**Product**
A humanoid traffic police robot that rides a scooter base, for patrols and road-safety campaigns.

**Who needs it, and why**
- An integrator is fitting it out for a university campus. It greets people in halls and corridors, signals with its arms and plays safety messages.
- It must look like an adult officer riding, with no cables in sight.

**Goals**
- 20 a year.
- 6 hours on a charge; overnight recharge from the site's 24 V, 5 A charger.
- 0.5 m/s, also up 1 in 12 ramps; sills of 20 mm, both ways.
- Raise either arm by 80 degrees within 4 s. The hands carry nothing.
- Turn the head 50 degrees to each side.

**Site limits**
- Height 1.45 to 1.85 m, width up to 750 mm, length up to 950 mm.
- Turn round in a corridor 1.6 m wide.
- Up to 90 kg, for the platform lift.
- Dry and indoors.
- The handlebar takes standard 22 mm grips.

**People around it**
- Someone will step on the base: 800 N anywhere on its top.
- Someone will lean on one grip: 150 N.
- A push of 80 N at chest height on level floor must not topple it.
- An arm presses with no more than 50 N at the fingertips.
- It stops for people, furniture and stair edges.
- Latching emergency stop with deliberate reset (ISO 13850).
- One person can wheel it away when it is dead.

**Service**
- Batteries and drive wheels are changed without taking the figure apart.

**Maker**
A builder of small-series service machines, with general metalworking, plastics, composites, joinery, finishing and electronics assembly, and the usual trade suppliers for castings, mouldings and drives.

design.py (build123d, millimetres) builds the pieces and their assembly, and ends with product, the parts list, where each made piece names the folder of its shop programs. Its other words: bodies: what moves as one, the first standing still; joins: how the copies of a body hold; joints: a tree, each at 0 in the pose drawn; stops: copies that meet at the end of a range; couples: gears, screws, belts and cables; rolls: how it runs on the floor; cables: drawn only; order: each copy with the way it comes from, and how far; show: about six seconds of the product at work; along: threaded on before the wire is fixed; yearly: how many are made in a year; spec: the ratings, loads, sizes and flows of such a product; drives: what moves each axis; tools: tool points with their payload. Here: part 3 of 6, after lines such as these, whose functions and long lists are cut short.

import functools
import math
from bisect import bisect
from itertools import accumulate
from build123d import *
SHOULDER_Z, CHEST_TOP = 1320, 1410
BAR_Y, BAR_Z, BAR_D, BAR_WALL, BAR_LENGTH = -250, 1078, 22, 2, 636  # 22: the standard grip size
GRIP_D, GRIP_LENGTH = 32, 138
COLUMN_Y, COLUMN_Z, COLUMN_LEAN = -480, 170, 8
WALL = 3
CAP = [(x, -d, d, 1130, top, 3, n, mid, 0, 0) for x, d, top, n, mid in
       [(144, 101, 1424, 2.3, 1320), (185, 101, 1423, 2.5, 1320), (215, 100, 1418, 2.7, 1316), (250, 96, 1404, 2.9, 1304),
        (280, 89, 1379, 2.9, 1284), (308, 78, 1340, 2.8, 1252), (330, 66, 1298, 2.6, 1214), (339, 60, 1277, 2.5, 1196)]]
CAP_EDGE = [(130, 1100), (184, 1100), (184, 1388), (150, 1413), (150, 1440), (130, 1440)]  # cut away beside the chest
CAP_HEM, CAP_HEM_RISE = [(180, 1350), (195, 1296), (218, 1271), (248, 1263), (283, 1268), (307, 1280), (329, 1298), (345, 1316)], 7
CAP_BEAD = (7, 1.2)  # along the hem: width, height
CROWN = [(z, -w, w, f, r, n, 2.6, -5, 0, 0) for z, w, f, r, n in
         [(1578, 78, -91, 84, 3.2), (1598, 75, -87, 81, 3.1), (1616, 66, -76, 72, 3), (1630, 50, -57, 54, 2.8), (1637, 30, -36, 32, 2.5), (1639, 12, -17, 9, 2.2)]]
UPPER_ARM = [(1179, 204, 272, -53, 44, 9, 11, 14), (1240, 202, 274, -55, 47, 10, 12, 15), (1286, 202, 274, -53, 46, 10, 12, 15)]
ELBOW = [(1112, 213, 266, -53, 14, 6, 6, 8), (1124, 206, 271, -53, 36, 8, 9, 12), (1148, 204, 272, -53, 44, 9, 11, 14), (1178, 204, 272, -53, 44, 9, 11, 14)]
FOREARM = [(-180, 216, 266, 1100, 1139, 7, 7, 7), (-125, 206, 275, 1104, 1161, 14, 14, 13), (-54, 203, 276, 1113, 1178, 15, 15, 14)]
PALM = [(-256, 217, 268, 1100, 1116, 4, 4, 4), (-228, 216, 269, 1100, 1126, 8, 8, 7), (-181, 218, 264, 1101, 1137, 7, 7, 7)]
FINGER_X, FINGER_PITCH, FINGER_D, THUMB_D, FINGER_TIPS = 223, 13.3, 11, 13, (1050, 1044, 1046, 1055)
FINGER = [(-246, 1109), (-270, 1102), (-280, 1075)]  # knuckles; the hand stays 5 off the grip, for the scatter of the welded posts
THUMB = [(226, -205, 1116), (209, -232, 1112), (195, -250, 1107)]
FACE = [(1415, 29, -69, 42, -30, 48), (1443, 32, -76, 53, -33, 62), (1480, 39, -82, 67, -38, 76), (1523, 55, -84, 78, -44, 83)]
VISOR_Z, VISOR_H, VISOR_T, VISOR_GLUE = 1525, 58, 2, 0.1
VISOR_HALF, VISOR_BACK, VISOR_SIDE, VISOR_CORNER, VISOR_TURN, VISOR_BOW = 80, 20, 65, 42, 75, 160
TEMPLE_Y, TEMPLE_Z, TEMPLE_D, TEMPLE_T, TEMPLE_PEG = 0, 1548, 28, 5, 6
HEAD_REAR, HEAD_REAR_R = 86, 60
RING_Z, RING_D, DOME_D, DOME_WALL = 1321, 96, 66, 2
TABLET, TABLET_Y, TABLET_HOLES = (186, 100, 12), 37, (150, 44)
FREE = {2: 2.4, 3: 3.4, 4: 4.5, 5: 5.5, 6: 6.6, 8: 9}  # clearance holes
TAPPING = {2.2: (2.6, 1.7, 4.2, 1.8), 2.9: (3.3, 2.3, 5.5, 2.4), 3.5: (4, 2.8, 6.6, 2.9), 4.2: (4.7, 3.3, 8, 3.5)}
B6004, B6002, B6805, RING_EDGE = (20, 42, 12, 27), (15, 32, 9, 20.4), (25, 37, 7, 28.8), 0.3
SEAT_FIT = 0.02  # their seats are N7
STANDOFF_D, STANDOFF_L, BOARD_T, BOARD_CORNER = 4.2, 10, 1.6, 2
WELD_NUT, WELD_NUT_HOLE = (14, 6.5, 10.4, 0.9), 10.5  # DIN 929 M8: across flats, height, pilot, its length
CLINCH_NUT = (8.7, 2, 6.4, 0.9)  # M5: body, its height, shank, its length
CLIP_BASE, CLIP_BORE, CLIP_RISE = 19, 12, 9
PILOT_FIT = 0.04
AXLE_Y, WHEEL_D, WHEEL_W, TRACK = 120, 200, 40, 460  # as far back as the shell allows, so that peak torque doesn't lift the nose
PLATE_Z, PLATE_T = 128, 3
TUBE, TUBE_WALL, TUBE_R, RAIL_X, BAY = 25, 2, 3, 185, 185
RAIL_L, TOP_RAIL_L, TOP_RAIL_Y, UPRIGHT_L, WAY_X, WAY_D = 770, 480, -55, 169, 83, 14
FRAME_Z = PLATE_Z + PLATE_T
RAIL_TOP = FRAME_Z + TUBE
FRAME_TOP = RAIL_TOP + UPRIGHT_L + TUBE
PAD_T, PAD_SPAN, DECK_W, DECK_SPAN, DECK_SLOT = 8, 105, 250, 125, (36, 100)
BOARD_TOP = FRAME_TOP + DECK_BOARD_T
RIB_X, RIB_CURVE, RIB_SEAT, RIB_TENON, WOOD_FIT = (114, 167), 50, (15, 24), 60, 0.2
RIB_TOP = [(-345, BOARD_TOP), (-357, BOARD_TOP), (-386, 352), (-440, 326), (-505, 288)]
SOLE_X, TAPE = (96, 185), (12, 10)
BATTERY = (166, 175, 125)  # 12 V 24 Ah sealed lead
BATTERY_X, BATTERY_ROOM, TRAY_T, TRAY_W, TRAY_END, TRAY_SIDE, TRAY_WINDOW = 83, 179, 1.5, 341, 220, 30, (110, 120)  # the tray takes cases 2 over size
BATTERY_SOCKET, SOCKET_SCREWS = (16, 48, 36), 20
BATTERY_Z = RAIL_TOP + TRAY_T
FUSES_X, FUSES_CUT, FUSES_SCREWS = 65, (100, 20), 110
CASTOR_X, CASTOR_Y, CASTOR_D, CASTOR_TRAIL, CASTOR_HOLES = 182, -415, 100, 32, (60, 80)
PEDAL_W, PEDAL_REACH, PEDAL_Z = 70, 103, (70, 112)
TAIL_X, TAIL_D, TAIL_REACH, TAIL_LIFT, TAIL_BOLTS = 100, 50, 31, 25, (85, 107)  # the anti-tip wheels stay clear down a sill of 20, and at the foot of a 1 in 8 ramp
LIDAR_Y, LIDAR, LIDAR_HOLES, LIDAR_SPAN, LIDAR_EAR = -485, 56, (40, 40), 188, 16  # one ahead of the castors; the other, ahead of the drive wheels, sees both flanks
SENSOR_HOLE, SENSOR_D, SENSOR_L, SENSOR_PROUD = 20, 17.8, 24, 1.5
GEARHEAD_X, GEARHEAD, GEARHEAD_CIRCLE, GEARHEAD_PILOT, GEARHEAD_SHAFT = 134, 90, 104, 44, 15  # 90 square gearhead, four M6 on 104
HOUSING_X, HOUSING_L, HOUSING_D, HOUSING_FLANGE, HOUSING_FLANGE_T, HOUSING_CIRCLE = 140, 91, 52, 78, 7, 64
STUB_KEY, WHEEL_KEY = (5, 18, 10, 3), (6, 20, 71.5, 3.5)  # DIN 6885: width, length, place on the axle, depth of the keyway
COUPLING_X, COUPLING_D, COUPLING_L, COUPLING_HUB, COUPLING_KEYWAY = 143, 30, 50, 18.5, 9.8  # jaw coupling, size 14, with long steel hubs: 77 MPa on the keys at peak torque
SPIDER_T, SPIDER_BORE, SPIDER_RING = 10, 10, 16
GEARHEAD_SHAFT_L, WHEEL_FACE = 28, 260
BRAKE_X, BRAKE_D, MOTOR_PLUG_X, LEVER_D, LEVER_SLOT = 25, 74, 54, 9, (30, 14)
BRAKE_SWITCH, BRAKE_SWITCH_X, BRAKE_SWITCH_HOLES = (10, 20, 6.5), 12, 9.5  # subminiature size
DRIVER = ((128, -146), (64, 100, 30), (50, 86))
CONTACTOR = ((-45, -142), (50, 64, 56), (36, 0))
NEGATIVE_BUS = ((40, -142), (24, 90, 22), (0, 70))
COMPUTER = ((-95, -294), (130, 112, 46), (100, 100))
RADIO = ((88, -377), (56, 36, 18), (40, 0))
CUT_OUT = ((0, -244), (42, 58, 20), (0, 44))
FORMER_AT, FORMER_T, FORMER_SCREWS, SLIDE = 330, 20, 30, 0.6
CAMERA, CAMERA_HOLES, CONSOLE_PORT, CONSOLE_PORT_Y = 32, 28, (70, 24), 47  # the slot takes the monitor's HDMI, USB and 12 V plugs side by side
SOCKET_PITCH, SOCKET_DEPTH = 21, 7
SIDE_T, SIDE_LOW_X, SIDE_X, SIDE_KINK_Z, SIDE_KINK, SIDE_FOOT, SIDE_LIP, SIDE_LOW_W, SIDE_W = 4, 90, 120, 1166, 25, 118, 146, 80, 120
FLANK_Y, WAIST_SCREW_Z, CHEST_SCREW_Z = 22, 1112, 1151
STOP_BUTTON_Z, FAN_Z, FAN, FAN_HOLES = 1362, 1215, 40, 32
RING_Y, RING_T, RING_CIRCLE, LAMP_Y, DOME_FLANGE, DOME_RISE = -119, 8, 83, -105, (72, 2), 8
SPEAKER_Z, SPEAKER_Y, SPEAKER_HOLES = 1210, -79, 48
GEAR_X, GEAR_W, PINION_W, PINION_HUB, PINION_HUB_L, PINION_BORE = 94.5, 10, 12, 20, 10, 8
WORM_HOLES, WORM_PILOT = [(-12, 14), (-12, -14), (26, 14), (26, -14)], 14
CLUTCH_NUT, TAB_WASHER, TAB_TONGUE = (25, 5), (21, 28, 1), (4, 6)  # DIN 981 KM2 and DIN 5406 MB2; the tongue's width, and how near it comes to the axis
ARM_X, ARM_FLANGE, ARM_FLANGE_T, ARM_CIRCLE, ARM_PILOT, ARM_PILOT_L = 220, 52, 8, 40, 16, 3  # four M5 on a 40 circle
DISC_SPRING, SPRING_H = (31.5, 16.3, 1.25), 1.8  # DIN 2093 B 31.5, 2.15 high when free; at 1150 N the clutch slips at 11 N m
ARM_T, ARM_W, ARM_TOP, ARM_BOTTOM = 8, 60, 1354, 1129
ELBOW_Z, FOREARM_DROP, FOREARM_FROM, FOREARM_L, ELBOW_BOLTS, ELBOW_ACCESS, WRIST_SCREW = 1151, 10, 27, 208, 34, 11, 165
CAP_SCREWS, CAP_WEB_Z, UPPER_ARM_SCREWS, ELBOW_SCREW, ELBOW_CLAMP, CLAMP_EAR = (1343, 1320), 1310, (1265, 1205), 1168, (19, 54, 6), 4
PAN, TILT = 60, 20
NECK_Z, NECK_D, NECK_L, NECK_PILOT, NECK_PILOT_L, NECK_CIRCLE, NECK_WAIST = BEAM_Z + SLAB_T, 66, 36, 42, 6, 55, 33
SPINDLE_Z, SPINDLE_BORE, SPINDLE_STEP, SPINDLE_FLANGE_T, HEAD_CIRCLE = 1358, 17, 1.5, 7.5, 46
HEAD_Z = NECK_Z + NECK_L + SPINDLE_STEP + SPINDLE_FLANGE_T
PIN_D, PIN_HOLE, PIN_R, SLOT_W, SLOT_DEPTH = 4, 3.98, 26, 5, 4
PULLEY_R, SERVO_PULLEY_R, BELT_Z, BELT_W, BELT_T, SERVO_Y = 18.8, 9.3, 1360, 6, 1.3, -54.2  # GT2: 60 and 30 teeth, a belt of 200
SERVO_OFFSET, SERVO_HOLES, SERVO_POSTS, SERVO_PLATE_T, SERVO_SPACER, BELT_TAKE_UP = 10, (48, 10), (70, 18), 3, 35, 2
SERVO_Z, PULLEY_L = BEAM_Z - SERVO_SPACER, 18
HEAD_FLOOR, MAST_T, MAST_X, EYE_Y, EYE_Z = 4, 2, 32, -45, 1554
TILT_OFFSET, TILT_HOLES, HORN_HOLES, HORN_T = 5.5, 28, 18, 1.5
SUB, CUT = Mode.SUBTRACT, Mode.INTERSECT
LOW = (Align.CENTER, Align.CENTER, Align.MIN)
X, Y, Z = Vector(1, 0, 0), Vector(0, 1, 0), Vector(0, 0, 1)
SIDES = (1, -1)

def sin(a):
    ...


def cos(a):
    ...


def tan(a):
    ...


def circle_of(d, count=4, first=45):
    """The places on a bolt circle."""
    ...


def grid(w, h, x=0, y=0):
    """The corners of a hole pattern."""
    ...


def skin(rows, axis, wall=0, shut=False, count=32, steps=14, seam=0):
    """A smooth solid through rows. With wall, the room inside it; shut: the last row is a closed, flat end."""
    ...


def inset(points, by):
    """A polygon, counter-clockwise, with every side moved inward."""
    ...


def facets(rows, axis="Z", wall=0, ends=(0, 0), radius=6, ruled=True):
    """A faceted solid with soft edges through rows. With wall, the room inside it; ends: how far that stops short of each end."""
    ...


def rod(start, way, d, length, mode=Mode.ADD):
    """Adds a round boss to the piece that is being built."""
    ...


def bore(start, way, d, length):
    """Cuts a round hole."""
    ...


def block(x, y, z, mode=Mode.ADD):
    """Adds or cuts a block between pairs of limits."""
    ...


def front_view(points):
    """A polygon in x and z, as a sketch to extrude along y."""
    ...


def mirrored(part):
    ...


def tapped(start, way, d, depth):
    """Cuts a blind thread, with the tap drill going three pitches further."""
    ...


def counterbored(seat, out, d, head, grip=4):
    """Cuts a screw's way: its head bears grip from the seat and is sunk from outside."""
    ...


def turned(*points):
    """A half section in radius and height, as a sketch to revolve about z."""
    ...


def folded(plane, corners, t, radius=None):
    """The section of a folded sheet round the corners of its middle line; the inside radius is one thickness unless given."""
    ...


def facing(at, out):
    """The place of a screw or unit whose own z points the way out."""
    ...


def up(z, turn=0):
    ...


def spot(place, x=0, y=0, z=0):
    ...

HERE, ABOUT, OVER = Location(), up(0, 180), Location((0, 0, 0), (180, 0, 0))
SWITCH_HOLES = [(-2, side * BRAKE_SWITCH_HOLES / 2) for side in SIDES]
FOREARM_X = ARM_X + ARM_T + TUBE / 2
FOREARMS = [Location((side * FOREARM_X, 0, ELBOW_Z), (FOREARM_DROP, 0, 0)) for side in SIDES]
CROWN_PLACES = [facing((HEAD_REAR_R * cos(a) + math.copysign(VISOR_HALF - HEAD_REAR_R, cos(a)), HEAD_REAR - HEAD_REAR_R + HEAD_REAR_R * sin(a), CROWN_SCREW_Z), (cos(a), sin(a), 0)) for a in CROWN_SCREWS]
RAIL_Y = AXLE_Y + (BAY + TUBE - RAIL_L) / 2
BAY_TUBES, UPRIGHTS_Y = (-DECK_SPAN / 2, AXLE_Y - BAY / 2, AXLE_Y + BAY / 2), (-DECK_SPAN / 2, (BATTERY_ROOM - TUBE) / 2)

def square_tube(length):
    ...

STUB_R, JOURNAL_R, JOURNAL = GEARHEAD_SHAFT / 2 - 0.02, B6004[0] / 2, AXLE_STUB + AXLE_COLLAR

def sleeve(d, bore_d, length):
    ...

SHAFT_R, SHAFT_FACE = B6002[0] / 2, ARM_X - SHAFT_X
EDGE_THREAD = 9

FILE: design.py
@functools.cache
def make_arm_plate():
    with BuildPart() as p:
        with BuildSketch(Plane.YZ):
            with Locations((0, (ARM_TOP + ARM_BOTTOM) / 2)):
                RectangleRounded(ARM_W, ARM_TOP - ARM_BOTTOM, 7)
            with Locations((0, SHOULDER_Z)):
                Circle(ARM_PILOT / 2 + 0.1, mode=SUB)
                with PolarLocations(ARM_CIRCLE / 2, 4, 45):
                    Circle(FREE[5] / 2, mode=SUB)
            with Locations((-3, (SHOULDER_Z + ELBOW_Z) / 2 - 4)):
                SlotOverall(110, 28, rotation=90, mode=SUB)
            with Locations((0, ELBOW_Z)), PolarLocations(ELBOW_BOLTS / 2, 2, FOREARM_DROP):
                Circle(2.5, mode=SUB)  # M5
        extrude(amount=ARM_T / 2, both=True)
        for z in (*CAP_SCREWS, *UPPER_ARM_SCREWS, ELBOW_SCREW):
            tapped((0, ARM_W / 2, z), -Y, 4, EDGE_THREAD)
    return p.part


@functools.cache
def make_forearm_tube():
    """Runs along z, from the elbow at z = 0; turned over for the other arm."""
    with BuildPart() as p:
        with Locations((0, 0, FOREARM_L / 2 - FOREARM_FROM)):
            add(square_tube(FOREARM_L))
        for side in SIDES:
            bore((0, 0, side * ELBOW_BOLTS / 2), -X, FREE[5], TUBE)
            bore((0, 0, side * ELBOW_BOLTS / 2), X, ELBOW_ACCESS, TUBE)
        bore((0, -TUBE, WRIST_SCREW), Y, TAPPING[3.5][0], 2 * TUBE)
    return p.part


@functools.cache
def make_elbow_clamp():
    """Lies inside the forearm tube, and clamps the whole width of its wall. Its ear stops on the tube's end when the holes are in line."""
    w, length, t = ELBOW_CLAMP
    end, ear = -FOREARM_FROM - CLAMP_EAR, -w / 2 - CLAMP_EAR
    with BuildPart() as p:
        with BuildSketch() as s:
            Polygon((w / 2, end), (w / 2, length / 2), (-w / 2, length / 2), (-w / 2, -FOREARM_FROM), (ear, -FOREARM_FROM), (ear, end), align=None)
            fillet(s.vertices().group_by(Axis.Y)[-1], 3)
            with GridLocations(0, ELBOW_BOLTS, 1, 2):
                Circle(FREE[5] / 2, mode=SUB)
        extrude(amount=t)
    return p.part


def rear_bosses(room, heights):
    with BuildPart() as p:
        for z in heights:
            rod((ARM_X + ARM_T / 2, ARM_W / 2, z), Y, 13, 90)
        add(room, mode=CUT)
    return p.part


def rear_screws(heights):
    for z in heights:
        counterbored((ARM_X + ARM_T / 2, ARM_W / 2, z), Y, FREE[4], 8)


@functools.cache
def make_left_shoulder_cap():
    with BuildSketch(Plane.XZ) as hem:
        with BuildLine():
            Spline(*CAP_HEM)
            Polyline(CAP_HEM[-1], (CAP_HEM[-1][0], 1080), (CAP_HEM[0][0], 1080), CAP_HEM[0])
        make_face()
    room, x = skin(CAP, "X", WALL / 2, count=40), ARM_X + ARM_T / 2
    with BuildPart() as web:  # rides on the arm plate
        block((x - WALL / 2, x + WALL / 2), (-120, 120), (CAP_WEB_Z, 1440))
        block((x - WALL, x + WALL), (-ARM_W / 2 - SLIDE, ARM_W / 2 + SLIDE), (CAP_WEB_Z, ARM_TOP + SLIDE), SUB)
        add(room, mode=CUT)
    across = (0, cos(CAP_HEM_RISE), sin(CAP_HEM_RISE))
    with BuildPart() as bead:
        add(skin(CAP, "X", -CAP_BEAD[1], count=40))
        extrude(hem.sketch.moved(up(CAP_BEAD[0])), 150, dir=across, both=True, mode=CUT)
    with BuildPart() as p:
        add(skin(CAP, "X", count=40))
        add(bead.part)
        add(skin(CAP, "X", WALL, count=40), mode=SUB)
        extrude(hem.sketch, 150, dir=across, both=True, mode=SUB)
        extrude(front_view(CAP_EDGE), 150, both=True, mode=SUB)
        add(web.part)
        add(rear_bosses(room, CAP_SCREWS))
        rear_screws(CAP_SCREWS)
    return p.part


@functools.cache
def make_left_upper_arm():
    with BuildPart() as p:
        add(facets(UPPER_ARM, radius=4))
        add(facets(UPPER_ARM, wall=WALL - 0.5, ends=(-1, -1), radius=4), mode=SUB)
        add(rear_bosses(facets(UPPER_ARM, wall=1, radius=4), UPPER_ARM_SCREWS))
        rear_screws(UPPER_ARM_SCREWS)
    return p.part


@functools.cache
def make_left_elbow():
    with BuildPart() as p:
        add(facets(ELBOW, radius=4))
        add(facets(ELBOW, wall=WALL - 0.5, ends=(WALL, -1), radius=4), mode=SUB)
        block((ARM_X - 2, FOREARM_X + TUBE / 2 + 2), (-60, -45), (ELBOW[1][0], 1200), SUB)  # open toward the forearm
        add(rear_bosses(facets(ELBOW, wall=1, radius=4), [ELBOW_SCREW]))
        rear_screws([ELBOW_SCREW])
    return p.part


@functools.cache
def make_left_forearm():
    down = -FOREARMS[0].z_axis.direction
    with BuildPart() as boss:
        rod(spot(FOREARMS[0], 0, -WRIST_SCREW), down, 12, 30)
        add(facets(FOREARM, "Y", 1, radius=4), mode=CUT)
    with BuildPart() as p:
        add(facets(FOREARM, "Y", radius=4))
        add(facets(FOREARM, "Y", WALL - 0.5, ends=(WALL, WALL), radius=4), mode=SUB)
        add(boss.part)
        with Locations(FOREARMS[0] * up(SLIDE / 2)):
            Box(TUBE + SLIDE, 2 * FOREARM_L, TUBE + SLIDE, mode=SUB)
        counterbored(spot(FOREARMS[0], 0, -WRIST_SCREW), down, TAPPING[3.5][0], 7.5, TUBE / 2 + 3)
    return p.part


def finger(d, *knuckles):
    for a, b in zip(knuckles, knuckles[1:]):
        rod(a, Vector(b) - a, d, (Vector(b) - a).length)
        with Locations(b):
            Sphere(d / 2 + 0.5)


@functools.cache
def make_left_hand():
    tenon = TUBE - 2 * TUBE_WALL - 0.5
    with BuildPart() as p:
        add(facets(PALM, "Y", radius=4))
        for k, tip in enumerate(FINGER_TIPS):
            x = FINGER_X + k * FINGER_PITCH
            finger(FINGER_D, *[(x, y, z) for y, z in FINGER], (x, FINGER[-1][0] + 3, tip))
        finger(THUMB_D, *THUMB)
        with BuildSketch(Plane(origin=spot(FOREARMS[0], 0, 15 - WRIST_SCREW, -0.25), x_dir=X, z_dir=-FOREARMS[0].y_axis.direction)):
            RectangleRounded(tenon, tenon, 2)
        extrude(amount=42)
        bore(spot(FOREARMS[0], 0, -WRIST_SCREW, -TUBE / 2), FOREARMS[0].z_axis.direction, TAPPING[3.5][1], TUBE)
    return p.part


def make_right_shoulder_cap():
    return mirrored(make_left_shoulder_cap())


def make_right_upper_arm():
    return mirrored(make_left_upper_arm())


def make_right_elbow():
    return mirrored(make_left_elbow())


def make_right_forearm():
    return mirrored(make_left_forearm())


def make_right_hand():
    return mirrored(make_left_hand())


# ================================================================ neck
RACE_R = (B6805[1] - SEAT_FIT) / 2
NECK_OUTSIDE = [(NECK_PILOT / 2 - 0.5, -NECK_PILOT_L), (NECK_PILOT / 2, 0.5 - NECK_PILOT_L), (NECK_PILOT / 2, 0), (NECK_D / 2, 0), (NECK_D / 2, NECK_L - 1), (NECK_D / 2 - 1, NECK_L)]
NECK_INSIDE = [(RACE_R + 0.4, -NECK_PILOT_L), (RACE_R, 0.4 - NECK_PILOT_L), (RACE_R, B6805[2] - NECK_PILOT_L), (NECK_WAIST / 2, B6805[2] - NECK_PILOT_L),
               (NECK_WAIST / 2, NECK_L - B6805[2]), (RACE_R, NECK_L - B6805[2]), (RACE_R, NECK_L - 0.4), (RACE_R + 0.4, NECK_L)]
SLOT_TURN = PAN - math.degrees((SLOT_W - PIN_D) / 2 / PIN_R) + 0.1
NECK_THREAD = 10


def make_neck_housing():
    with BuildPart() as p:
        revolve(turned(*NECK_OUTSIDE, *NECK_INSIDE[::-1]), Axis.Z)
        for x, y in circle_of(NECK_CIRCLE):
            tapped((x, y, 0), Z, 4, NECK_THREAD)
        with BuildSketch(Plane.XY.offset(NECK_L)):
            SlotArc(Edge.make_circle(PIN_R, start_angle=270 - SLOT_TURN, end_angle=270 + SLOT_TURN), SLOT_W)  # ends the pan
        extrude(amount=-SLOT_DEPTH, mode=SUB)
    return p.part


SPINDLE_R, SPINDLE_SEAT, SPINDLE_L = B6805[0] / 2, NECK_Z + NECK_L - SPINDLE_Z, HEAD_Z - SPINDLE_Z
SPINDLE_OUTSIDE = [(SPINDLE_R - 0.5, 0), (SPINDLE_R, 0.5), (SPINDLE_R, SPINDLE_SEAT), (14, SPINDLE_SEAT), (14, SPINDLE_SEAT + SPINDLE_STEP),
                   (NECK_D / 2, SPINDLE_SEAT + SPINDLE_STEP), (NECK_D / 2, SPINDLE_L - 0.5), (NECK_D / 2 - 0.5, SPINDLE_L)]


def make_neck_shaft():
    with BuildPart() as p:
        revolve(turned((SPINDLE_BORE / 2, 0), *SPINDLE_OUTSIDE, (SPINDLE_BORE / 2, SPINDLE_L)), Axis.Z)
        for x, y in circle_of(HEAD_CIRCLE):
            bore((x, y, SPINDLE_L), -Z, 4, SPINDLE_FLANGE_T)  # M4
        bore((0, -PIN_R, SPINDLE_L), -Z, PIN_HOLE, SPINDLE_FLANGE_T)
    return p.part


NECK_SPACER = (28, B6805[0] + 0.2, NECK_Z - NECK_PILOT_L - (BELT_Z - 1) - PULLEY_L)


def make_neck_spacer():
    return sleeve(*NECK_SPACER)


def make_servo_plate():
    with BuildPart() as p:
        with BuildSketch(), Locations((SERVO_OFFSET, 0)):
            RectangleRounded(SERVO_POSTS[0] + 12, 34, 4)
            Rectangle(40.6, 20.6, mode=SUB)
            with GridLocations(*SERVO_HOLES, 2, 2):
                Circle(1.5, mode=SUB)  # M3
            with GridLocations(*SERVO_POSTS, 2, 2):
                SlotOverall(FREE[3] + 2 * BELT_TAKE_UP, FREE[3], rotation=90, mode=SUB)  # sets the belt's tension
        extrude(amount=-SERVO_PLATE_T)
    return p.part


# ================================================================ head
def face_body(wall=0, ends=(0, 0)):
    rows = [(z, [(-m, f), (0, f - 5), (m, f), (w, c), (w, r * 0.3), (w * 0.8, r * 0.75), (w * 0.3, r), (-w * 0.3, r), (-w * 0.8, r * 0.75), (-w, r * 0.3), (-w, c)])
            for z, m, f, w, c, r in FACE]
    return facets(rows, wall=wall, ends=ends, radius=12, ruled=False)


NOSE = [(1452, [(-9, -81), (0, -87), (9, -81), (0, -79.5)]), (1459, [(-8, -82), (0, -91), (8, -82), (0, -81)]), (1492, [(-4, -86), (0, -88.4), (4, -86), (0, -85.5)])]
DIMPLE_X, DIMPLE_Y, DIMPLE_Z, DIMPLE_R = 15, -100, 1470, 18
SLIT, SLIT_PITCH, JAW_VENT, JAW_VENT_AT = (11, 2), 8, (14, 5), (-22, 1434)

def make_face_shell():
    top = FACE[-1][0]
    with BuildPart() as ribs:
        block((-100, 100), (-100, 100), (HEAD_Z, HEAD_Z + HEAD_FLOOR))
        block((-100, 100), (-100, 100), (top - WALL, top - 0.5))
        bore((0, -4, top - 10), Z, 128, 20)
        add(face_body(WALL / 2), mode=CUT)
    with BuildPart() as p:
        add(face_body())
        add(face_body(WALL, (-1, -1)), mode=SUB)
        add(ribs.part)
        add(facets(NOSE, radius=2))
        for side in SIDES:
            with Locations((side * DIMPLE_X, DIMPLE_Y, DIMPLE_Z)):
                Sphere(DIMPLE_R, mode=SUB)
        with BuildSketch(Plane.XZ.offset(-DIMPLE_Y)), Locations((0, DIMPLE_Z)), GridLocations(2 * DIMPLE_X, SLIT_PITCH, 2, 2):
            SlotOverall(*SLIT)  # for the microphone
        extrude(amount=-30, mode=SUB)
        with BuildSketch(Plane.YZ), Locations(JAW_VENT_AT):
            SlotOverall(*JAW_VENT)
        extrude(amount=100, both=True, mode=SUB)
        bore((0, 0, HEAD_Z), Z, SPINDLE_BORE, HEAD_FLOOR)
        for x, y in circle_of(HEAD_CIRCLE):
            bore((x, y, HEAD_Z), Z, FREE[4], HEAD_FLOOR)
        for place in CROWN_PLACES:
            inward = -place.z_axis.direction
            with Locations(Plane(origin=spot(place, z=-WALL - 0.3), x_dir=Z, z_dir=inward)), Locations((-3.5, 0, 0)):
                Box(17, 10, 9, align=LOW)
            bore(place.position, inward, TAPPING[2.9][1], 14)
    return p.part


def visor_line(out):
    """The corners of the visor's curve, from the left temple to the middle, so far outside the helmet."""
    r, half = VISOR_CORNER + out, 90 - VISOR_TURN
    side, centre = VISOR_BACK - VISOR_SIDE, VISOR_HALF - VISOR_CORNER
    flat = (centre + VISOR_CORNER * cos(VISOR_TURN) - VISOR_BOW * sin(half)) / cos(half)
    c = Vector(centre + r * cos(VISOR_TURN), side - r * sin(VISOR_TURN))
    return (centre + r, VISOR_BACK), (centre + r, side), tuple(c)[:2], tuple(c - Vector(cos(half), sin(half)) * flat)[:2]


def brow(out, closed):
    """The helmet's plan at the visor: its front only, or all round."""
    a, b, c, d = visor_line(out)
    other = lambda p: (-p[0], p[1])
    with BuildSketch() as s:
        with BuildLine():
            for way, f in ((1, tuple), (-1, other)):
                RadiusArc(f(b), f(c), way * (VISOR_CORNER + out))
                Line(f(c), f(d))
                ear = (a[0], HEAD_REAR - HEAD_REAR_R) if closed else a
                Line(f(ear), f(b))
                nape = (VISOR_HALF - HEAD_REAR_R, HEAD_REAR + out)
                if closed:
                    RadiusArc(f(nape), f(ear), way * (HEAD_REAR_R + out))
            RadiusArc(d, other(d), VISOR_BOW + out)
            Line(*((nape, other(nape)) if closed else (a, other(a))))
        make_face()
    return s.sketch


def make_visor():
    with BuildPart() as p:
        extrude(brow(VISOR_GLUE + VISOR_T, False), VISOR_H, dir=Z)
        extrude(brow(VISOR_GLUE, False), VISOR_H, dir=Z, mode=SUB)
        bore((-100, TEMPLE_Y, TEMPLE_Z - VISOR_Z), X, TEMPLE_PEG + SLIDE, 200)
    return p.part


@functools.cache
def make_temple_boss():
    """Its peg passes the visor's end, and pins it to the crown."""
    with BuildPart() as p:
        Cylinder(TEMPLE_D / 2, TEMPLE_T, align=LOW)
        fillet(p.edges().sort_by(Axis.Z)[-1], 2)
        rod((0, 0, 0), -Z, TEMPLE_PEG, VISOR_T + WALL)
        chamfer(p.edges().sort_by(Axis.Z)[0], 0.5)
    return p.part


def make_crown():
    low, high = FACE[-1][0] + 0.5, VISOR_Z + VISOR_H + 1
    with BuildPart() as p:
        extrude(brow(0, True).moved(up(low)), high - low, dir=Z)
        add(skin(CROWN, "Z", shut=True, seam=16))
        extrude(brow(-WALL, True).moved(up(low)), CROWN[0][0] + 1.5 - low, dir=Z, mode=SUB)
        add(skin(CROWN, "Z", WALL, shut=True, seam=16), mode=SUB)
        block((-40, 40), (-100, -60), (VISOR_Z + 8, VISOR_Z + VISOR_H - 8), SUB)  # the camera's window
        bore((-100, TEMPLE_Y, TEMPLE_Z), X, TEMPLE_PEG + SLIDE, 200)
        for place in CROWN_PLACES:
            bore(place.position, -place.z_axis.direction, TAPPING[2.9][0], WALL + 1)
    return p.part


def make_camera_mast():
    t = MAST_T
    x, z = MAST_X - t / 2, HEAD_Z + HEAD_FLOOR + t / 2
    with BuildPart() as p:
        extrude(folded(Plane.XZ, [(-24, z), (x, z), (x, EYE_Z + 30)], t), 70, both=True)
        with BuildSketch(Plane.YZ):
            Polygon((24, HEAD_Z), (24, z + 16), (EYE_Y + 28, EYE_Z + 14), (EYE_Y - 14, EYE_Z + 14), (EYE_Y - 14, EYE_Z - 14), (-24, z + 16), (-24, HEAD_Z), align=None)
            with Locations((EYE_Y + TILT_OFFSET, EYE_Z)):
                Rectangle(23.4, 12.6, mode=SUB)
                with GridLocations(TILT_HOLES, 0, 2, 1):
                    Circle(1, mode=SUB)  # M2
        extrude(amount=40, both=True, mode=CUT)
        bore((0, 0, HEAD_Z), Z, SPINDLE_BORE, 10)
        for x, y in circle_of(HEAD_CIRCLE):
            bore((x, y, HEAD_Z), Z, FREE[4], 10)
    return p.part


CRADLE_X, CRADLE_Y, SPLINE_X = 15, -14, 22
HORN_X = SPLINE_X - HORN_T


def make_camera_cradle():
    """Its origin lies on the tilt axis; its cheek is screwed to the servo's horn."""
    with BuildPart() as p:
        block((-CAMERA / 2 - 1, HORN_X), (CRADLE_Y + 3, CRADLE_Y + 6), (-CAMERA / 2 - 1, CAMERA / 2 + 1))
        block((CRADLE_X, HORN_X), (CRADLE_Y + 3, 5), (-HORN_HOLES / 2 - 4, HORN_HOLES / 2 + 4))
        bore((CRADLE_X, 0, 0), X, 5, HORN_X - CRADLE_X)  # the way to the horn's screw
        for side in SIDES:
            bore((CRADLE_X, 0, side * HORN_HOLES / 2), X, TAPPING[2.2][1], HORN_X - CRADLE_X)
        bore((0, CRADLE_Y, 0), Y, 14, 7)
        for side in SIDES:
            corner = (side * CAMERA_HOLES / 2, CRADLE_Y, side * CAMERA_HOLES / 2)
            rod(corner, Y, 5.5, 4)
            bore(corner, Y, TAPPING[2.2][1], 6)
    return p.part


# ================================================================ standard parts
def hexagon(across, z, length, mode=Mode.ADD):
    with BuildSketch(Plane.XY.offset(z)) as s:
        RegularPolygon(across / 2, 6, major_radius=False)
    extrude(s.sketch, length, mode=mode)


def shank(d, length):
    c = min(0.12 * d, 0.6)
    return [(0, -length), (d / 2 - c, -length), (d / 2, c - length), (d / 2, 0)]


@functools.cache
def make_cap_screw(d, length):
    head, key = {2: (3.8, 1.5), 3: (5.5, 2.5), 4: (7, 3), 5: (8.5, 4), 6: (10, 5), 8: (13, 6)}[d]
    with BuildPart() as p:
        revolve(turned(*shank(d, length), (head / 2, 0), (head / 2, 0.9 * d), (head / 2 - 0.09 * d, d), (0, d)), Axis.Z)
        hexagon(key, 0.45 * d, d, SUB)
    return p.part


@functools.cache
def make_button_screw(d, length):
    head, key = {3: (5.7, 2), 4: (7.6, 2.5), 5: (9.5, 3), 6: (10.5, 4), 8: (14, 5)}[d]
    top = (0.2 * head, 0.55 * d)
    with BuildPart() as p:
        with BuildSketch(Plane.XZ):
            with BuildLine():
                Polyline(top, (0, top[1]), *shank(d, length), (head / 2, 0), (head / 2, 0.08 * d))
                RadiusArc(top, (head / 2, 0.08 * d), 0.62 * head)
            make_face()
        revolve(axis=Axis.Z)
        hexagon(key, 0.22 * d, d, SUB)
    return p.part


@functools.cache
def make_tapping_screw(d, length):
    _, _, head, h = TAPPING[d]
    with BuildPart() as p:
        revolve(turned((0, -length), (0.1 * d, -length), (d / 2, 0.8 * d - length), (d / 2, 0), (head / 2, 0), (head / 2, 0.58 * h), (0.33 * head, h), (0, h)), Axis.Z)
        for w, l in ((0.1, 0.25), (0.25, 0.1)):
            block((-w * head, w * head), (-l * head, l * head), (0.46 * h, h), SUB)
    return p.part


@functools.cache
def make_set_screw(d, length):
    with BuildPart() as p:
        revolve(turned(*shank(d, length), (0, 0)), Axis.Z)
        hexagon(d / 2, -0.39 * length, length, SUB)
    return p.part


@functools.cache
def make_nut(d, across, height, collar=0):
    with BuildPart() as p:
        hexagon(across, 0, height)
        if collar:
            rod((0, 0, height), Z, 0.8 * across, collar)
        bore((0, 0, 0), Z, d, height + collar)
    return p.part


@functools.cache
def make_weld_nut():
    across, height, pilot, length = WELD_NUT
    with BuildPart() as p:
        hexagon(across, 0, height)
        rod((0, 0, 0), -Z, pilot, length)
        bore((0, 0, height), -Z, 8, height + length)
    return p.part


@functools.cache
def make_clinch_nut():
    body, height, pilot, length = CLINCH_NUT
    with BuildPart() as p:
        rod((0, 0, 0), Z, body, height)
        rod((0, 0, 0), -Z, pilot, length)
        bore((0, 0, height), -Z, 5, height + length)
    return p.part


@functools.cache
def make_washer(d, hole, t):
    return sleeve(d, hole, t)


@functools.cache
def make_inner_ring(size):
    with BuildPart() as p:
        add(sleeve(size[3], size[0], size[2]))
        chamfer(p.edges().filter_by(GeomType.CIRCLE).group_by(SortBy.RADIUS)[0], RING_EDGE)
    return p.part


@functools.cache
def make_outer_ring(size):
    with BuildPart() as p:
        add(sleeve(size[1], size[3] + 0.3, size[2]))
        chamfer(p.edges().filter_by(GeomType.CIRCLE).group_by(SortBy.RADIUS)[-1], RING_EDGE)
        for z in (0, size[2] - 0.3):
            bore((0, 0, z), Z, size[1] - (size[3] - size[0]), 0.3)  # the seals lie back
    return p.part


@functools.cache
def make_pin(d, length, edge):
    with BuildPart() as p:
        Cylinder(d / 2, length, align=LOW)
        chamfer(p.edges().filter_by(GeomType.CIRCLE), edge)
    return p.part


@functools.cache
def make_cable_bush(hole, length):
    """Its rim lies on z = 0, and its shank is squeezed into the hole below."""
    with BuildPart() as p:
        revolve(turned((hole / 2 - 1.2, -length), (0.515 * hole, -length), (0.515 * hole, 0), (hole / 2 + 1.5, 0), (hole / 2 + 1.5, 1.5), (hole / 2 - 1.2, 1.5)), Axis.Z)
    return p.part


@functools.cache
def make_oval_bush(size, length, rim):
    """Like the round ones; slit, so that it goes round its leads after their plugs are through."""
    w, h = size
    with BuildPart() as p:
        for grow, amount in ((0.6, -length), (2 * rim, 1.5)):
            with BuildSketch():
                SlotOverall(w + grow, h + grow)
                SlotOverall(w - 2.4, h - 2.4, mode=SUB)
            extrude(amount=amount)
    return p.part


@functools.cache
def make_cable_clip():
    """Its foot sticks to z = 0, and its eye runs along y."""
    with BuildPart() as p:
        Box(CLIP_BASE, CLIP_BASE, 2, align=LOW)
        rod((0, -3, CLIP_RISE), Y, CLIP_BORE + 3, 6)
        bore((0, -3, CLIP_RISE), Y, CLIP_BORE, 6)
    return p.part


@functools.cache
def make_rib_tape():
    """Follows a rib's top, and is drawn into the shell that presses it."""
    with BuildPart() as p:
        with BuildLine(Plane.YZ) as top:
            FilletPolyline(*RIB_TOP, radius=RIB_CURVE)
        with BuildSketch(Plane.XZ.offset(-RIB_TOP[0][0])), Locations((0, BOARD_TOP + TAPE[1] / 2)):
            Rectangle(*TAPE)
        sweep(path=top.line)
    return p.part


def make_deck_tape():
    """Lies along the board's front edge, between the inner ribs."""
    with BuildPart() as p:
        Box(2 * (RIB_X[0] - TAPE[0]), *TAPE, align=LOW)
    return p.part


@functools.cache
def make_tube_cap():
    inside = TUBE - 2 * TUBE_WALL
    with BuildPart() as p:
        with BuildSketch():
            RectangleRounded(TUBE, TUBE, TUBE_R)
        extrude(amount=3)
        with BuildSketch():
            RectangleRounded(inside + 0.06, inside + 0.06, 1.5)
            Rectangle(inside - 4, inside - 4, mode=SUB)
        extrude(amount=-12)
    return p.part


@functools.cache
def make_key(size):
    with BuildPart() as p:
        with BuildSketch(Plane.YZ):
            SlotOverall(size[1] - 0.04, size[0] - 0.04, rotation=90)
        extrude(amount=size[0])
    return p.part


# ================================================================ bought units
@functools.cache
def make_drive_motor():
    """Gearhead, motor, brake and encoder, behind the mounting face. The socket for its lead and the thread for the brake's lever face +x."""
    with BuildPart() as p:
        with BuildSketch():
            RectangleRounded(GEARHEAD, GEARHEAD, 6)
        extrude(amount=-63)
        rod((0, 0, -63), -Z, 86, 34)
        rod((0, 0, -97), -Z, BRAKE_D, 24)
        rod((0, 0, -121), -Z, 56, 10)
        rod((0, 0, 0), Z, GEARHEAD_PILOT, 8)
        with Locations((49, 0, MOTOR_PLUG_X - GEARHEAD_X)):
            Box(20, 22, 24)
        bore((0, 0, 0), Z, GEARHEAD_SHAFT + 0.1, 8)
        bore((0, 0, 0), -Z, 25.1, 10.1)  # its output bearing
        bore((BRAKE_D / 2, 0, BRAKE_X - GEARHEAD_X), -X, 6, 12)
        for x, y in circle_of(GEARHEAD_CIRCLE):
            bore((x, y, 0), -Z, 6, 12)
    return p.part


@functools.cache
def make_release_lever():
    """Pushed aside, it holds its brake open, and the robot can be wheeled."""
    with BuildPart() as p:
        revolve(turned(*shank(6, 10), (LEVER_D / 2, 0), (LEVER_D / 2, 56), (8, 60), (8, 78), (6, 80), (0, 80)), Axis.Z)
    return p.part


@functools.cache
def make_brake_switch():
    """Lies on z = 0. Its leaf is drawn as the release lever presses it, while the brake is free to close; pushed aside, the lever lets it open."""
    w, _, t = BRAKE_SWITCH
    leaf = BRAKE_X - LEVER_D / 2 - BRAKE_SWITCH_X
    with BuildPart() as p:
        Box(*BRAKE_SWITCH, align=LOW)
        extrude(folded(Plane.XY.offset(1.25), [(w / 2 - 1, -8), (leaf - 0.2, -8), (leaf - 0.2, 8)], 0.4), t - 2.5, dir=Z)
        rod((w / 2, -3, t / 2), X, 2.4, leaf - 0.2 - w / 2)  # plunger
        for x, y in SWITCH_HOLES:
            bore((x, y, 0), Z, FREE[2], t)
    return p.part


JAW_GAP = (COUPLING_L - 2 * COUPLING_HUB - SPIDER_T) / 2


def sectors(count, first):
    """Jaws or legs, each an eighth of the coupling's ring."""
    with BuildSketch() as s:
        with PolarLocations(0, count, first):
            Polygon((0, 0), *[(COUPLING_D, side * COUPLING_D * tan(22.5)) for side in (-1, 1)], align=None)
        Circle(COUPLING_D / 2, mode=CUT)
        Circle(SPIDER_RING / 2, mode=SUB)
    return s.sketch


@functools.cache
def make_coupling_hub():
    with BuildPart() as p:
        add(sleeve(COUPLING_D, GEARHEAD_SHAFT, COUPLING_HUB))
        chamfer(p.edges().group_by(Axis.Z)[0], 0.4)
        extrude(sectors(2, 45).moved(up(COUPLING_HUB)), JAW_GAP + SPIDER_T, dir=Z)
        block((0, COUPLING_KEYWAY), (-STUB_KEY[0] / 2, STUB_KEY[0] / 2), (0, COUPLING_HUB), SUB)  # DIN 6885: 5 JS9 for a key of 5 h9, whose flanks carry the torque both ways
        bore((0, 0, COUPLING_HUB / 2), -X, 5, COUPLING_D)  # M5
    return p.part


@functools.cache
def make_coupling_spider():
    with BuildPart() as p:
        add(sleeve(SPIDER_RING, SPIDER_BORE, SPIDER_T))
        extrude(sectors(4, 0), SPIDER_T, dir=Z)
    return p.part


@functools.cache
def make_drive_motor_shaft():
    with BuildPart() as p:
        rod((0, 0, 0), Z, GEARHEAD_SHAFT - 0.02, GEARHEAD_SHAFT_L)
        chamfer(p.edges().sort_by(Axis.Z)[-1], 0.5)
        rod((0, 0, 0), -Z, 25, 10)
        with Locations((GEARHEAD_SHAFT / 2 - STUB_KEY[3], 0, GEARHEAD_SHAFT_L - STUB_KEY[2])):
            add(make_key(STUB_KEY))
    return p.part


RIM_R = WHEEL_D / 2 - 15
HUB_X, HUB_END = HOUSING_X + HOUSING_L - TRACK / 2, WHEEL_FACE - TRACK / 2


@functools.cache
def make_wheel_hub():
    w = WHEEL_W / 2
    with BuildPart() as p:
        revolve(turned((JOURNAL_R, HUB_X), (13.4, HUB_X), (13.4, HUB_X + 3), (22, HUB_X + 3), (24, 6), (RIM_R - 5, 6), (RIM_R - 4, -w), (RIM_R, -w), (RIM_R, w),
                       (RIM_R - 4, w), (RIM_R - 5, 12), (24, 12), (20, HUB_END), (JOURNAL_R, HUB_END)), Axis.Z)
        block((0, JOURNAL_R + 2.8), (-WHEEL_KEY[0] / 2, WHEEL_KEY[0] / 2), (HUB_X, HUB_END), SUB)
        for x, y in circle_of(104, 6):
            bore((x, y, 0), Z, 32, w)
    return p.part


def tyre(d, hole, w, edge):
    with BuildPart() as p:
        Cylinder(d / 2, w)
        fillet(p.edges().filter_by(GeomType.CIRCLE), edge)
        Cylinder(hole / 2, w, mode=SUB)
    return p.part


@functools.cache
def make_wheel_tyre():
    return tyre(WHEEL_D, 2 * RIM_R, WHEEL_W, 7)


@functools.cache
def make_castor_plate():
    with BuildPart() as p:
        with BuildSketch(Plane.XY.offset(PLATE_Z)):
            RectangleRounded(CASTOR_HOLES[0] + 22, CASTOR_HOLES[1] + 22, 8)
            with GridLocations(*CASTOR_HOLES, 2, 2):
                Circle(FREE[8] / 2, mode=SUB)
        extrude(amount=-3)
        rod((0, 0, PLATE_Z - 3), -Z, 66, 6)
        rod((0, 0, PLATE_Z - 9), -Z, 14, 4)
    return p.part


@functools.cache
def make_castor_fork():
    """The wheel trails toward +y."""
    top, crown, half, y, z = PLATE_Z - 9, 68, 16.5, CASTOR_TRAIL, CASTOR_D / 2
    with BuildPart() as p:
        rod((0, 0, top), -Z, crown, 4)
        with BuildSketch(Plane.YZ):
            Polygon((y - 10, z - 11), (y + 9, z - 11), (y + 14, z + 6), (crown * 0.32, top - 2), (-crown * 0.32, top - 2), align=None)
        extrude(amount=half + 3, both=True)
        block((-half, half), (-100, 100), (0, top - 4), SUB)
        rod((-half - 6, y, z), X, 10, 2 * half + 12)
        bore((0, 0, top), -Z, 14.1, 4)
    return p.part


@functools.cache
def make_castor_wheel():
    return tyre(CASTOR_D, 10.1, 32, 8)


@functools.cache
def make_castor_pedal():
    """The ribbed brake pedal, which shows under the nose."""
    low, high = PEDAL_Z
    with BuildPart() as p:
        with BuildSketch(Plane.XZ.offset(PEDAL_REACH - 4)), Locations((0, (low + high) / 2)):
            RectangleRounded(PEDAL_W, high - low, 3)
        extrude(amount=2.5)
        for k in range(6):
            rod((3 - PEDAL_W / 2, 1.6 - PEDAL_REACH, low + 4.5 + 6.5 * k), X, 3.4, PEDAL_W - 6)
        block((-16.5, 16.5), (2 - PEDAL_REACH, -20), (high - 3, high))
        block((-16.5, 16.5), (-30, -20), (high - 3, PLATE_Z - 13))
    return p.part


TAIL_Z = TAIL_D / 2 + TAIL_LIFT


@functools.cache
def make_tail_fork():
    """Its back lies on y = 0."""
    low, high = TAIL_BOLTS[0] - 17, TAIL_BOLTS[1] + 12
    with BuildPart() as p:
        with BuildSketch(Plane.YZ):
            Polygon((0, low), (TAIL_REACH - 8, TAIL_Z - 9), (TAIL_REACH + 9, TAIL_Z - 9), (TAIL_REACH + 9, TAIL_Z + 8), (10, high), (0, high), align=None)
        extrude(amount=14, both=True)
        block((-11, 11), (3, 50), (0, high), SUB)
        block((-11, 11), (0, 3), (0, low), SUB)
        rod((-16, TAIL_REACH, TAIL_Z), X, 8, 32)
        for z in TAIL_BOLTS:
            bore((0, 0, z), Y, FREE[8], 3)
    return p.part


@functools.cache
def make_tail_wheel():
    return tyre(TAIL_D, 8.1, 21, 5)


def housed(unit):
    """A boxed unit with M4 threads in its foot."""
    _, size, holes = unit
    with BuildPart() as p:
        Box(*size, align=LOW)
        fillet(p.edges().filter_by(Axis.Z), 3)
        for x, y in set(grid(*holes)):
            bore((x, y, 0), Z, 4, 6)
    return p.part


def finned(unit):
    w, d, h = unit[1]
    with BuildPart() as p:
        add(housed(unit))
        with Locations((0, 0, h)), GridLocations(8, 0, int(w / 8) - 1, 1):
            Box(4.5, d, 14, mode=SUB)
    return p.part


@functools.cache
def make_motor_driver():
    w, d, _ = DRIVER[1]
    with BuildPart() as p:
        add(finned(DRIVER))
        block((4 - w / 2, w / 2 - 4), (-d / 2 - 8, -d / 2), (8, 20))  # plug-in terminals
    return p.part


def make_contactor():
    with BuildPart() as p:
        add(housed(CONTACTOR))
        with Locations((0, 0, CONTACTOR[1][2])), GridLocations(16, 36, 3, 2):
            Cylinder(4, 8, align=LOW)
    return p.part


def make_negative_bus():
    return housed(NEGATIVE_BUS)


def make_fuse_block():
    """Its flange lies on z = 0; the blades stand out under a flip cover."""
    w, h = FUSES_CUT
    with BuildPart() as p:
        with BuildSketch():
            RectangleRounded(FUSES_SCREWS + 10, h + 10, 3)
            with GridLocations(FUSES_SCREWS, 0, 2, 1):
                Circle(FREE[3] / 2, mode=SUB)
        extrude(amount=3)
        for size, amount in (((w - 2, h + 6), 13), ((w - 1, h - 1), -PANEL_DEPTH)):
            with BuildSketch():
                RectangleRounded(*size, 2)
            extrude(amount=amount)
    return p.part


def make_computer():
    return finned(COMPUTER)


def make_radio():
    with BuildPart() as p:
        add(housed(RADIO))
        rod((20, 0, RADIO[1][2]), Z, 8, 40)  # stub aerial
    return p.part


def make_cut_out():
    return housed(CUT_OUT)


@functools.cache
def make_lidar():
    with BuildPart() as p:
        with BuildSketch():
            RectangleRounded(LIDAR, LIDAR, 10)
        extrude(amount=-22)
        rod((0, 0, -22), -Z, 52, 19)
        for x, y in grid(*LIDAR_HOLES):
            bore((x, y, 0), -Z, 3, 7)
    return p.part


@functools.cache
def make_range_sensor(*windows):
    """A barrel whose face lies on z = 0. windows: (x, diameter)."""
    with BuildPart() as p:
        rod((0, 0, 0), -Z, SENSOR_D, SENSOR_L)
        chamfer(p.edges().filter_by(GeomType.CIRCLE), 0.5)
        for x, d in windows:
            bore((x, 0, 0), -Z, d, 0.4)
    return p.part


POLE_D, POLE_H, TONGUE_T, COVER_D = 14, 7, 1.5, 20
TERMINAL = (62, 68, BATTERY[2] + POLE_H)


@functools.cache
def make_battery():
    with BuildPart() as p:
        Box(*BATTERY, align=LOW)
        fillet(p.edges(), 4)
        for side in SIDES:
            rod((side * TERMINAL[0], TERMINAL[1], BATTERY[2]), Z, POLE_D, POLE_H)
            bore((side * TERMINAL[0], *TERMINAL[1:]), -Z, 5, 10)
    return p.part


def tongue():
    """Lies on a battery's pole, and runs toward +x."""
    with BuildPart() as p:
        Cylinder(6, TONGUE_T, align=LOW)
        block((0, COVER_D / 2 + 1), (-3, 3), (0, TONGUE_T))
        bore((0, 0, 0), Z, 5.3, TONGUE_T)
    return p.part


FUSE_L, LUG_BARREL = 48, 26


@functools.cache
def make_main_fuse():
    with BuildPart() as p:
        add(tongue())
        block((COVER_D / 2 + 0.5, FUSE_L), (-7, 7), (0.5 - POLE_H, POLE_H))
    return p.part


@functools.cache
def make_battery_lug():
    with BuildPart() as p:
        add(tongue())
        rod((COVER_D / 2 + 0.5, 0, TONGUE_T / 2), X, 8, LUG_BARREL - COVER_D / 2 - 0.5)
    return p.part


@functools.cache
def make_terminal_cover():
    with BuildPart() as p:
        rod((0, 0, -POLE_H), Z, COVER_D, 2 * POLE_H)
        fillet(p.edges().sort_by(Axis.Z)[-1], 2)
        bore((0, 0, -POLE_H), Z, 0.98 * POLE_D, 2 * POLE_H - 2)  # stretched onto the pole
        block((0, COVER_D), (-3.2, 3.2), (-0.2, TONGUE_T + 0.2), SUB)
    return p.part


SOCKET_MOUTH, PLUG_NOSE, PLUG_L = 30, (12, 12, 30), 34
PLUG_GRIP = 0.06


@functools.cache
def make_battery_socket():
    """Lies on x = 0, and opens toward +y."""
    t, length, w = BATTERY_SOCKET
    with BuildPart() as p:
        block((0, t), (SOCKET_MOUTH - length, SOCKET_MOUTH), (-w / 2, w / 2))
        with Locations((t / 2, SOCKET_MOUTH - PLUG_NOSE[1] / 2, 0)):
            Box(*PLUG_NOSE, mode=SUB)
        for side in SIDES:
            bore((0, 0, side * SOCKET_SCREWS / 2), X, TAPPING[3.5][0], t)
    return p.part


@functools.cache
def make_battery_plug():
    t, _, w = BATTERY_SOCKET
    with BuildPart() as p:
        block((0, t), (SOCKET_MOUTH, SOCKET_MOUTH + PLUG_L), (-w / 2, w / 2))
        with Locations((t / 2, SOCKET_MOUTH - PLUG_NOSE[1] / 2, 0)):
            Box(PLUG_NOSE[0] + PLUG_GRIP, *PLUG_NOSE[1:])
    return p.part


def make_battery_strap():
    x, top = BATTERY_X + BATTERY[0] / 2, BATTERY_Z + BATTERY[2]
    loop = [(-TRAY_W / 2, RAIL_TOP), (TRAY_W / 2, RAIL_TOP), (TRAY_W / 2, RAIL_TOP + TRAY_SIDE), (x, top), (-x, top), (-TRAY_W / 2, RAIL_TOP + TRAY_SIDE)]
    with BuildPart() as p:
        extrude(front_view(inset(loop, -1.5)), 12.5, both=True)
        extrude(front_view(loop), 12.5, both=True, mode=SUB)
        block((-20, 20), (-16, 16), (top + 1, top + 10))  # cam buckle
    return p.part


PANEL_DEPTH = 42


def panel_unit(head, height):
    with BuildPart() as p:
        rod((0, 0, 0), Z, head, height)
        chamfer(p.edges().sort_by(Axis.Z)[-1], 1.5)
        rod((0, 0, 0), -Z, 22, 16)
        rod((0, 0, -16), -Z, 19, PANEL_DEPTH - 16)
    return p.part


def make_main_switch():
    with BuildPart() as p:
        add(panel_unit(30, 4))
        rod((0, 0, 4), Z, 17, 2)
    return p.part


def make_reset_switch():
    with BuildPart() as p:
        add(panel_unit(30, 6))
        block((-1, 1), (-4.5, 4.5), (-6, 6), SUB)  # for its key
    return p.part


def make_charging_socket():
    with BuildPart() as p:
        add(panel_unit(30, 5))
        for x, y in circle_of(9, 3, 90):
            bore((x, y, 5), -Z, 2.6, 12)
    return p.part


@functools.cache
def make_stop_button():
    with BuildPart() as p:
        add(panel_unit(30, 10))
        revolve(turned((0, 10), (9, 10), (9, 16), (20, 18), (20, 23), (15, 28), (0, 30)), Axis.Z)
    return p.part


@functools.cache
def make_grip():
    with BuildPart() as p:
        Cylinder(GRIP_D / 2, GRIP_LENGTH, align=LOW)
        fillet(p.edges().filter_by(GeomType.CIRCLE), 3)
        bore((0, 0, 0), Z, 0.97 * BAR_D, GRIP_LENGTH - 4)  # stretched onto the bar
    return p.part


SCREEN = (156, 84, 1)


def make_tablet():
    with BuildPart() as p:
        with BuildSketch():
            RectangleRounded(*TABLET[:2], 8)
        extrude(amount=TABLET[2])
        chamfer(p.edges().group_by(Axis.Z)[-1], 2)
        with Locations((0, 0, TABLET[2] - SCREEN[2])):
            Box(*SCREEN, align=LOW, mode=SUB)
        for x, y in grid(*TABLET_HOLES, 0, 4):
            bore((x, y, 0), Z, 4, 6)
        with BuildSketch(), Locations((0, CONSOLE_PORT_Y - TABLET_Y)):
            with Locations((-SOCKET_PITCH, 0)):
                Trapezoid(14, 4.5, 70)  # HDMI type A
            SlotOverall(8.4, 2.6)  # USB type C
            with Locations((SOCKET_PITCH, 0)):
                Circle(2.8)  # 5.5 x 2.1 jack
        extrude(amount=SOCKET_DEPTH, mode=SUB)
    return p.part


def make_tablet_screen():
    with BuildPart() as p:
        Box(*SCREEN, align=LOW)
    return p.part


@functools.cache
def make_camera():
    with BuildPart() as p:
        Box(CAMERA, CAMERA, BOARD_T, align=LOW)
        block((-8, 8), (-8, 8), (BOARD_T, 7))
        rod((0, 0, 7), Z, 14, 13)
        for x, y in grid(CAMERA_HOLES, CAMERA_HOLES):
            bore((x, y, 0), Z, TAPPING[2.2][0], BOARD_T)
    return p.part


@functools.cache
def make_worm_motor():
    with BuildPart() as p:
        block((-18, 34), (-20, 20), (0, 30))
        fillet(p.edges().filter_by(Axis.Z), 4)
        rod((34, 0, 16), X, 31, 50)
        rod((0, 0, 0), -Z, WORM_PILOT - PILOT_FIT, 3)
        chamfer(p.edges().sort_by(Axis.Z)[0], 0.4)
        bore((0, 0, -3), Z, PINION_BORE + 0.1, 11)
        for x, y in WORM_HOLES:
            bore((x, y, 0), Z, 4, 8)
    return p.part


MOTOR_FLAT = 3.5


@functools.cache
def make_worm_motor_shaft():
    with BuildPart() as p:
        rod((0, 0, 8), -Z, PINION_BORE - 0.02, 32)
        block((-MOTOR_FLAT, -6), (-5, 5), (-24, -3), SUB)
    return p.part


LIMIT_L = 30


@functools.cache
def make_limit_switch():
    return make_pin(5, LIMIT_L, 0.3)


@functools.cache
def make_disc_spring():
    outer, inner, t = DISC_SPRING[0] / 2, DISC_SPRING[1] / 2, DISC_SPRING[2]
    with BuildPart() as p:
        revolve(turned((inner, 0), (inner + 1, 0), (outer, SPRING_H - t), (outer, SPRING_H), (outer - 1, SPRING_H), (inner, t)), Axis.Z)  # as fitted
    return p.part


@functools.cache
def make_clutch_nut():
    d, height = CLUTCH_NUT
    with BuildPart() as p:
        add(sleeve(d, B6002[0], height))
        with PolarLocations(d / 2, 4):
            Box(4, 4, height, align=LOW, mode=SUB)
    return p.part


@functools.cache
def make_tab_washer():
    """As fitted: its tongue lies on a flat of the shaft, and the tab beside it is bent into a slot of the nut."""
    ring, tips, t = TAB_WASHER
    half, reach = TAB_TONGUE[0] / 2 - 0.05, TAB_TONGUE[1]
    with BuildPart() as p:
        with BuildSketch():
            Circle(ring / 2)
            with PolarLocations((ring + tips) / 4 - 0.5, 12, 360 / 13, 360 * 12 / 13):
                Rectangle((tips - ring) / 2 + 1, 3.6)
            Circle(SHAFT_R + 0.05, mode=SUB)
        extrude(amount=t)
        block((reach, ring / 2 + 0.1), (-half, half), (0, t))
        block((ring / 2 + 0.05, ring / 2 + t), (-half, half), (-3, t))
    return p.part


def pulley_section(r):
    return [(r + 2.2, -1), (r + 2.2, -0.2), (r, -0.2), (r, BELT_W + 0.5), (r + 2.2, BELT_W + 0.5), (r + 2.2, BELT_W + 1.5)]


PULLEY_TOP, PULLEY_SCREW, PULLEY_HUB = PULLEY_L - 1, 12.5, 19


def make_neck_pulley():
    with BuildPart() as p:
        revolve(turned((SPINDLE_R + 0.01, -1), *pulley_section(PULLEY_R), (PULLEY_HUB, BELT_W + 1.5), (PULLEY_HUB, PULLEY_TOP), (SPINDLE_R + 0.01, PULLEY_TOP)), Axis.Z)
        for way in (X, -Y):
            bore((0, 0, PULLEY_SCREW), way, 4, PULLEY_HUB)
    return p.part


def make_servo_pulley():
    with BuildPart() as p:
        revolve(turned((3, -4), (7, -4), (7, -1), *pulley_section(SERVO_PULLEY_R), (FREE[3] / 2, BELT_W + 1.5), (FREE[3] / 2, 1), (3, 1)), Axis.Z)
    return p.part


def make_neck_belt():
    lean = (PULLEY_R - SERVO_PULLEY_R) / -SERVO_Y
    across = math.sqrt(1 - lean * lean)
    with BuildPart() as p:
        with BuildSketch():
            for out, mode in ((BELT_T, Mode.ADD), (0, SUB)):
                big, small = PULLEY_R + out, SERVO_PULLEY_R + out
                a, b = (big * across, -big * lean), (small * across, SERVO_Y - small * lean)
                with BuildLine():
                    ThreePointArc(a, (0, big), (-a[0], a[1]))
                    Line((-a[0], a[1]), (-b[0], b[1]))
                    ThreePointArc((-b[0], b[1]), (0, SERVO_Y - small), b)
                    Line(b, a)
                make_face(mode=mode)
        extrude(amount=BELT_W)
    return p.part


def make_neck_servo():
    with BuildPart() as p:
        block((SERVO_OFFSET - 20, SERVO_OFFSET + 20), (-10, 10), (-30, 8))
        block((SERVO_OFFSET - 27, SERVO_OFFSET + 27), (-10, 10), (0, 2.5))
        bore((0, 0, 8), -Z, 6.1, 4)
        for x, y in grid(*SERVO_HOLES, SERVO_OFFSET):
            bore((x, y, 0), Z, FREE[3], 2.5)
    return p.part


def make_neck_servo_spline():
    with BuildPart() as p:
        rod((0, 0, 4), Z, 6, 11)
        bore((0, 0, 15), -Z, 3, 7)
    return p.part


def make_tilt_servo():
    with BuildPart() as p:
        block((SPLINE_X + 4, SPLINE_X + 30), (TILT_OFFSET - 11.5, TILT_OFFSET + 11.5), (-6, 6))
        block((MAST_X, MAST_X + 2), (TILT_OFFSET - 16.5, TILT_OFFSET + 16.5), (-6, 6))
        bore((SPLINE_X, 0, 0), X, 4.9, 8)
        for side in SIDES:
            bore((MAST_X, TILT_OFFSET + side * TILT_HOLES / 2, 0), X, FREE[2], 2)
    return p.part


def make_tilt_servo_spline():
    with BuildPart() as p:
        rod((SPLINE_X, 0, 0), X, 4.8, 8)
        bore((SPLINE_X, 0, 0), X, 2, 6)
    return p.part


def make_servo_horn():
    with BuildPart() as p:
        with BuildSketch(Plane.YZ.offset(HORN_X)):
            SlotOverall(HORN_HOLES + 6, 6, rotation=90)
            with GridLocations(0, HORN_HOLES, 1, 2):
                Circle(TAPPING[2.2][0] / 2, mode=SUB)
        extrude(amount=HORN_T)
        rod((HORN_X, 0, 0), X, 7.5, HORN_T + 3)
        bore((SPLINE_X, 0, 0), X, 4.8, 3)  # splined
        bore((HORN_X, 0, 0), X, FREE[2], HORN_T)
    return p.part


def make_chest_lamp():
    with BuildPart() as p:
        rod((0, 0, 0), -Z, RING_D - 4, 2)
        rod((0, 0, 0), Z, 58, 12)
        for x, y in circle_of(RING_CIRCLE, 3, 90):
            bore((x, y, 0), -Z, FREE[3], 2)
    return p.part


def make_speaker():
    with BuildPart() as p:
        with BuildSketch():
            SlotOverall(SPEAKER_HOLES + 12, 42)
            with GridLocations(SPEAKER_HOLES, 0, 2, 1):
                Circle(TAPPING[2.9][0] / 2, mode=SUB)
        extrude(amount=-2)
        revolve(turned((0, -2), (19, -2), (12, -11), (14, -11), (14, -19), (0, -19)), Axis.Z)
    return p.part


def make_fan():
    with BuildPart() as p:
        with BuildSketch():
            RectangleRounded(FAN, FAN, 3)
            Circle(FAN / 2 - 1.5, mode=SUB)
            Circle(10)
            with PolarLocations(14, 7):
                Rectangle(11, 3, rotation=20)
            with GridLocations(FAN_HOLES, FAN_HOLES, 2, 2):
                Circle(TAPPING[2.9][0] / 2, mode=SUB)
        extrude(amount=10)
    return p.part


# ================================================================ assembly
def on(frames, *places):
    """Each place, in each frame."""
    return [frame * (Location(place) if isinstance(place, tuple) else place) for frame in frames for place in places]


def heads(holes, z, under=False):
    """Screws in a pattern, their heads bearing at height z from above or from under."""
    return [Location((x, y, z)) * (OVER if under else HERE) for x, y in holes]


def ahead(y, z):
    return Location(Plane(origin=(0, y, z), x_dir=X, z_dir=-Y))


def behind(y, z):
    return Location(Plane(origin=(0, y, z), x_dir=-X, z_dir=Y))


def along(at, way, side):
    """A tube that runs the given way, with its own x to that side."""
    return Location(Plane(origin=at, x_dir=side, z_dir=way))

def flank_screws(z):
    return [facing((side * (SIDE_LOW_X + 4), y, z), X * side) for y in (-FLANK_Y, FLANK_Y) for side in SIDES]


def arm_screws(heights):
    return [facing((side * (ARM_X + ARM_T / 2), ARM_W / 2 + 4, z), Y) for side in SIDES for z in heights]


def diagonal(pitch, z):
    return heads([(side * pitch / 2, side * pitch / 2) for side in SIDES], z)


RAIL_Z, TOP_RAIL_Z = FRAME_Z + TUBE / 2, FRAME_TOP - TUBE / 2
CROSS_TUBES = [*[(COLUMN_Y + side * PAD_SPAN / 2, RAIL_Z) for side in SIDES], *[(side * DECK_SPAN / 2, TOP_RAIL_Z) for side in SIDES]]
TUBE_ENDS = [along((side * RAIL_X, y, z), Y * way, X) for side in SIDES for y, z, way in
             ((TOP_RAIL_Y + TOP_RAIL_L / 2, TOP_RAIL_Z, 1), (TOP_RAIL_Y - TOP_RAIL_L / 2, TOP_RAIL_Z, -1), (RAIL_Y - RAIL_L / 2, RAIL_Z, -1))]
UPRIGHTS = [along((side * RAIL_X, y, RAIL_TOP + UPRIGHT_L / 2), Z * side, X * side) for y in UPRIGHTS_Y[::-1] for side in SIDES]
KEEPERS = on(UPRIGHTS[:2], along((0, TUBE / 2, 0), Y, X))
BATTERY_SOCKETS = on(UPRIGHTS[:2], (TUBE / 2, 0, 0))
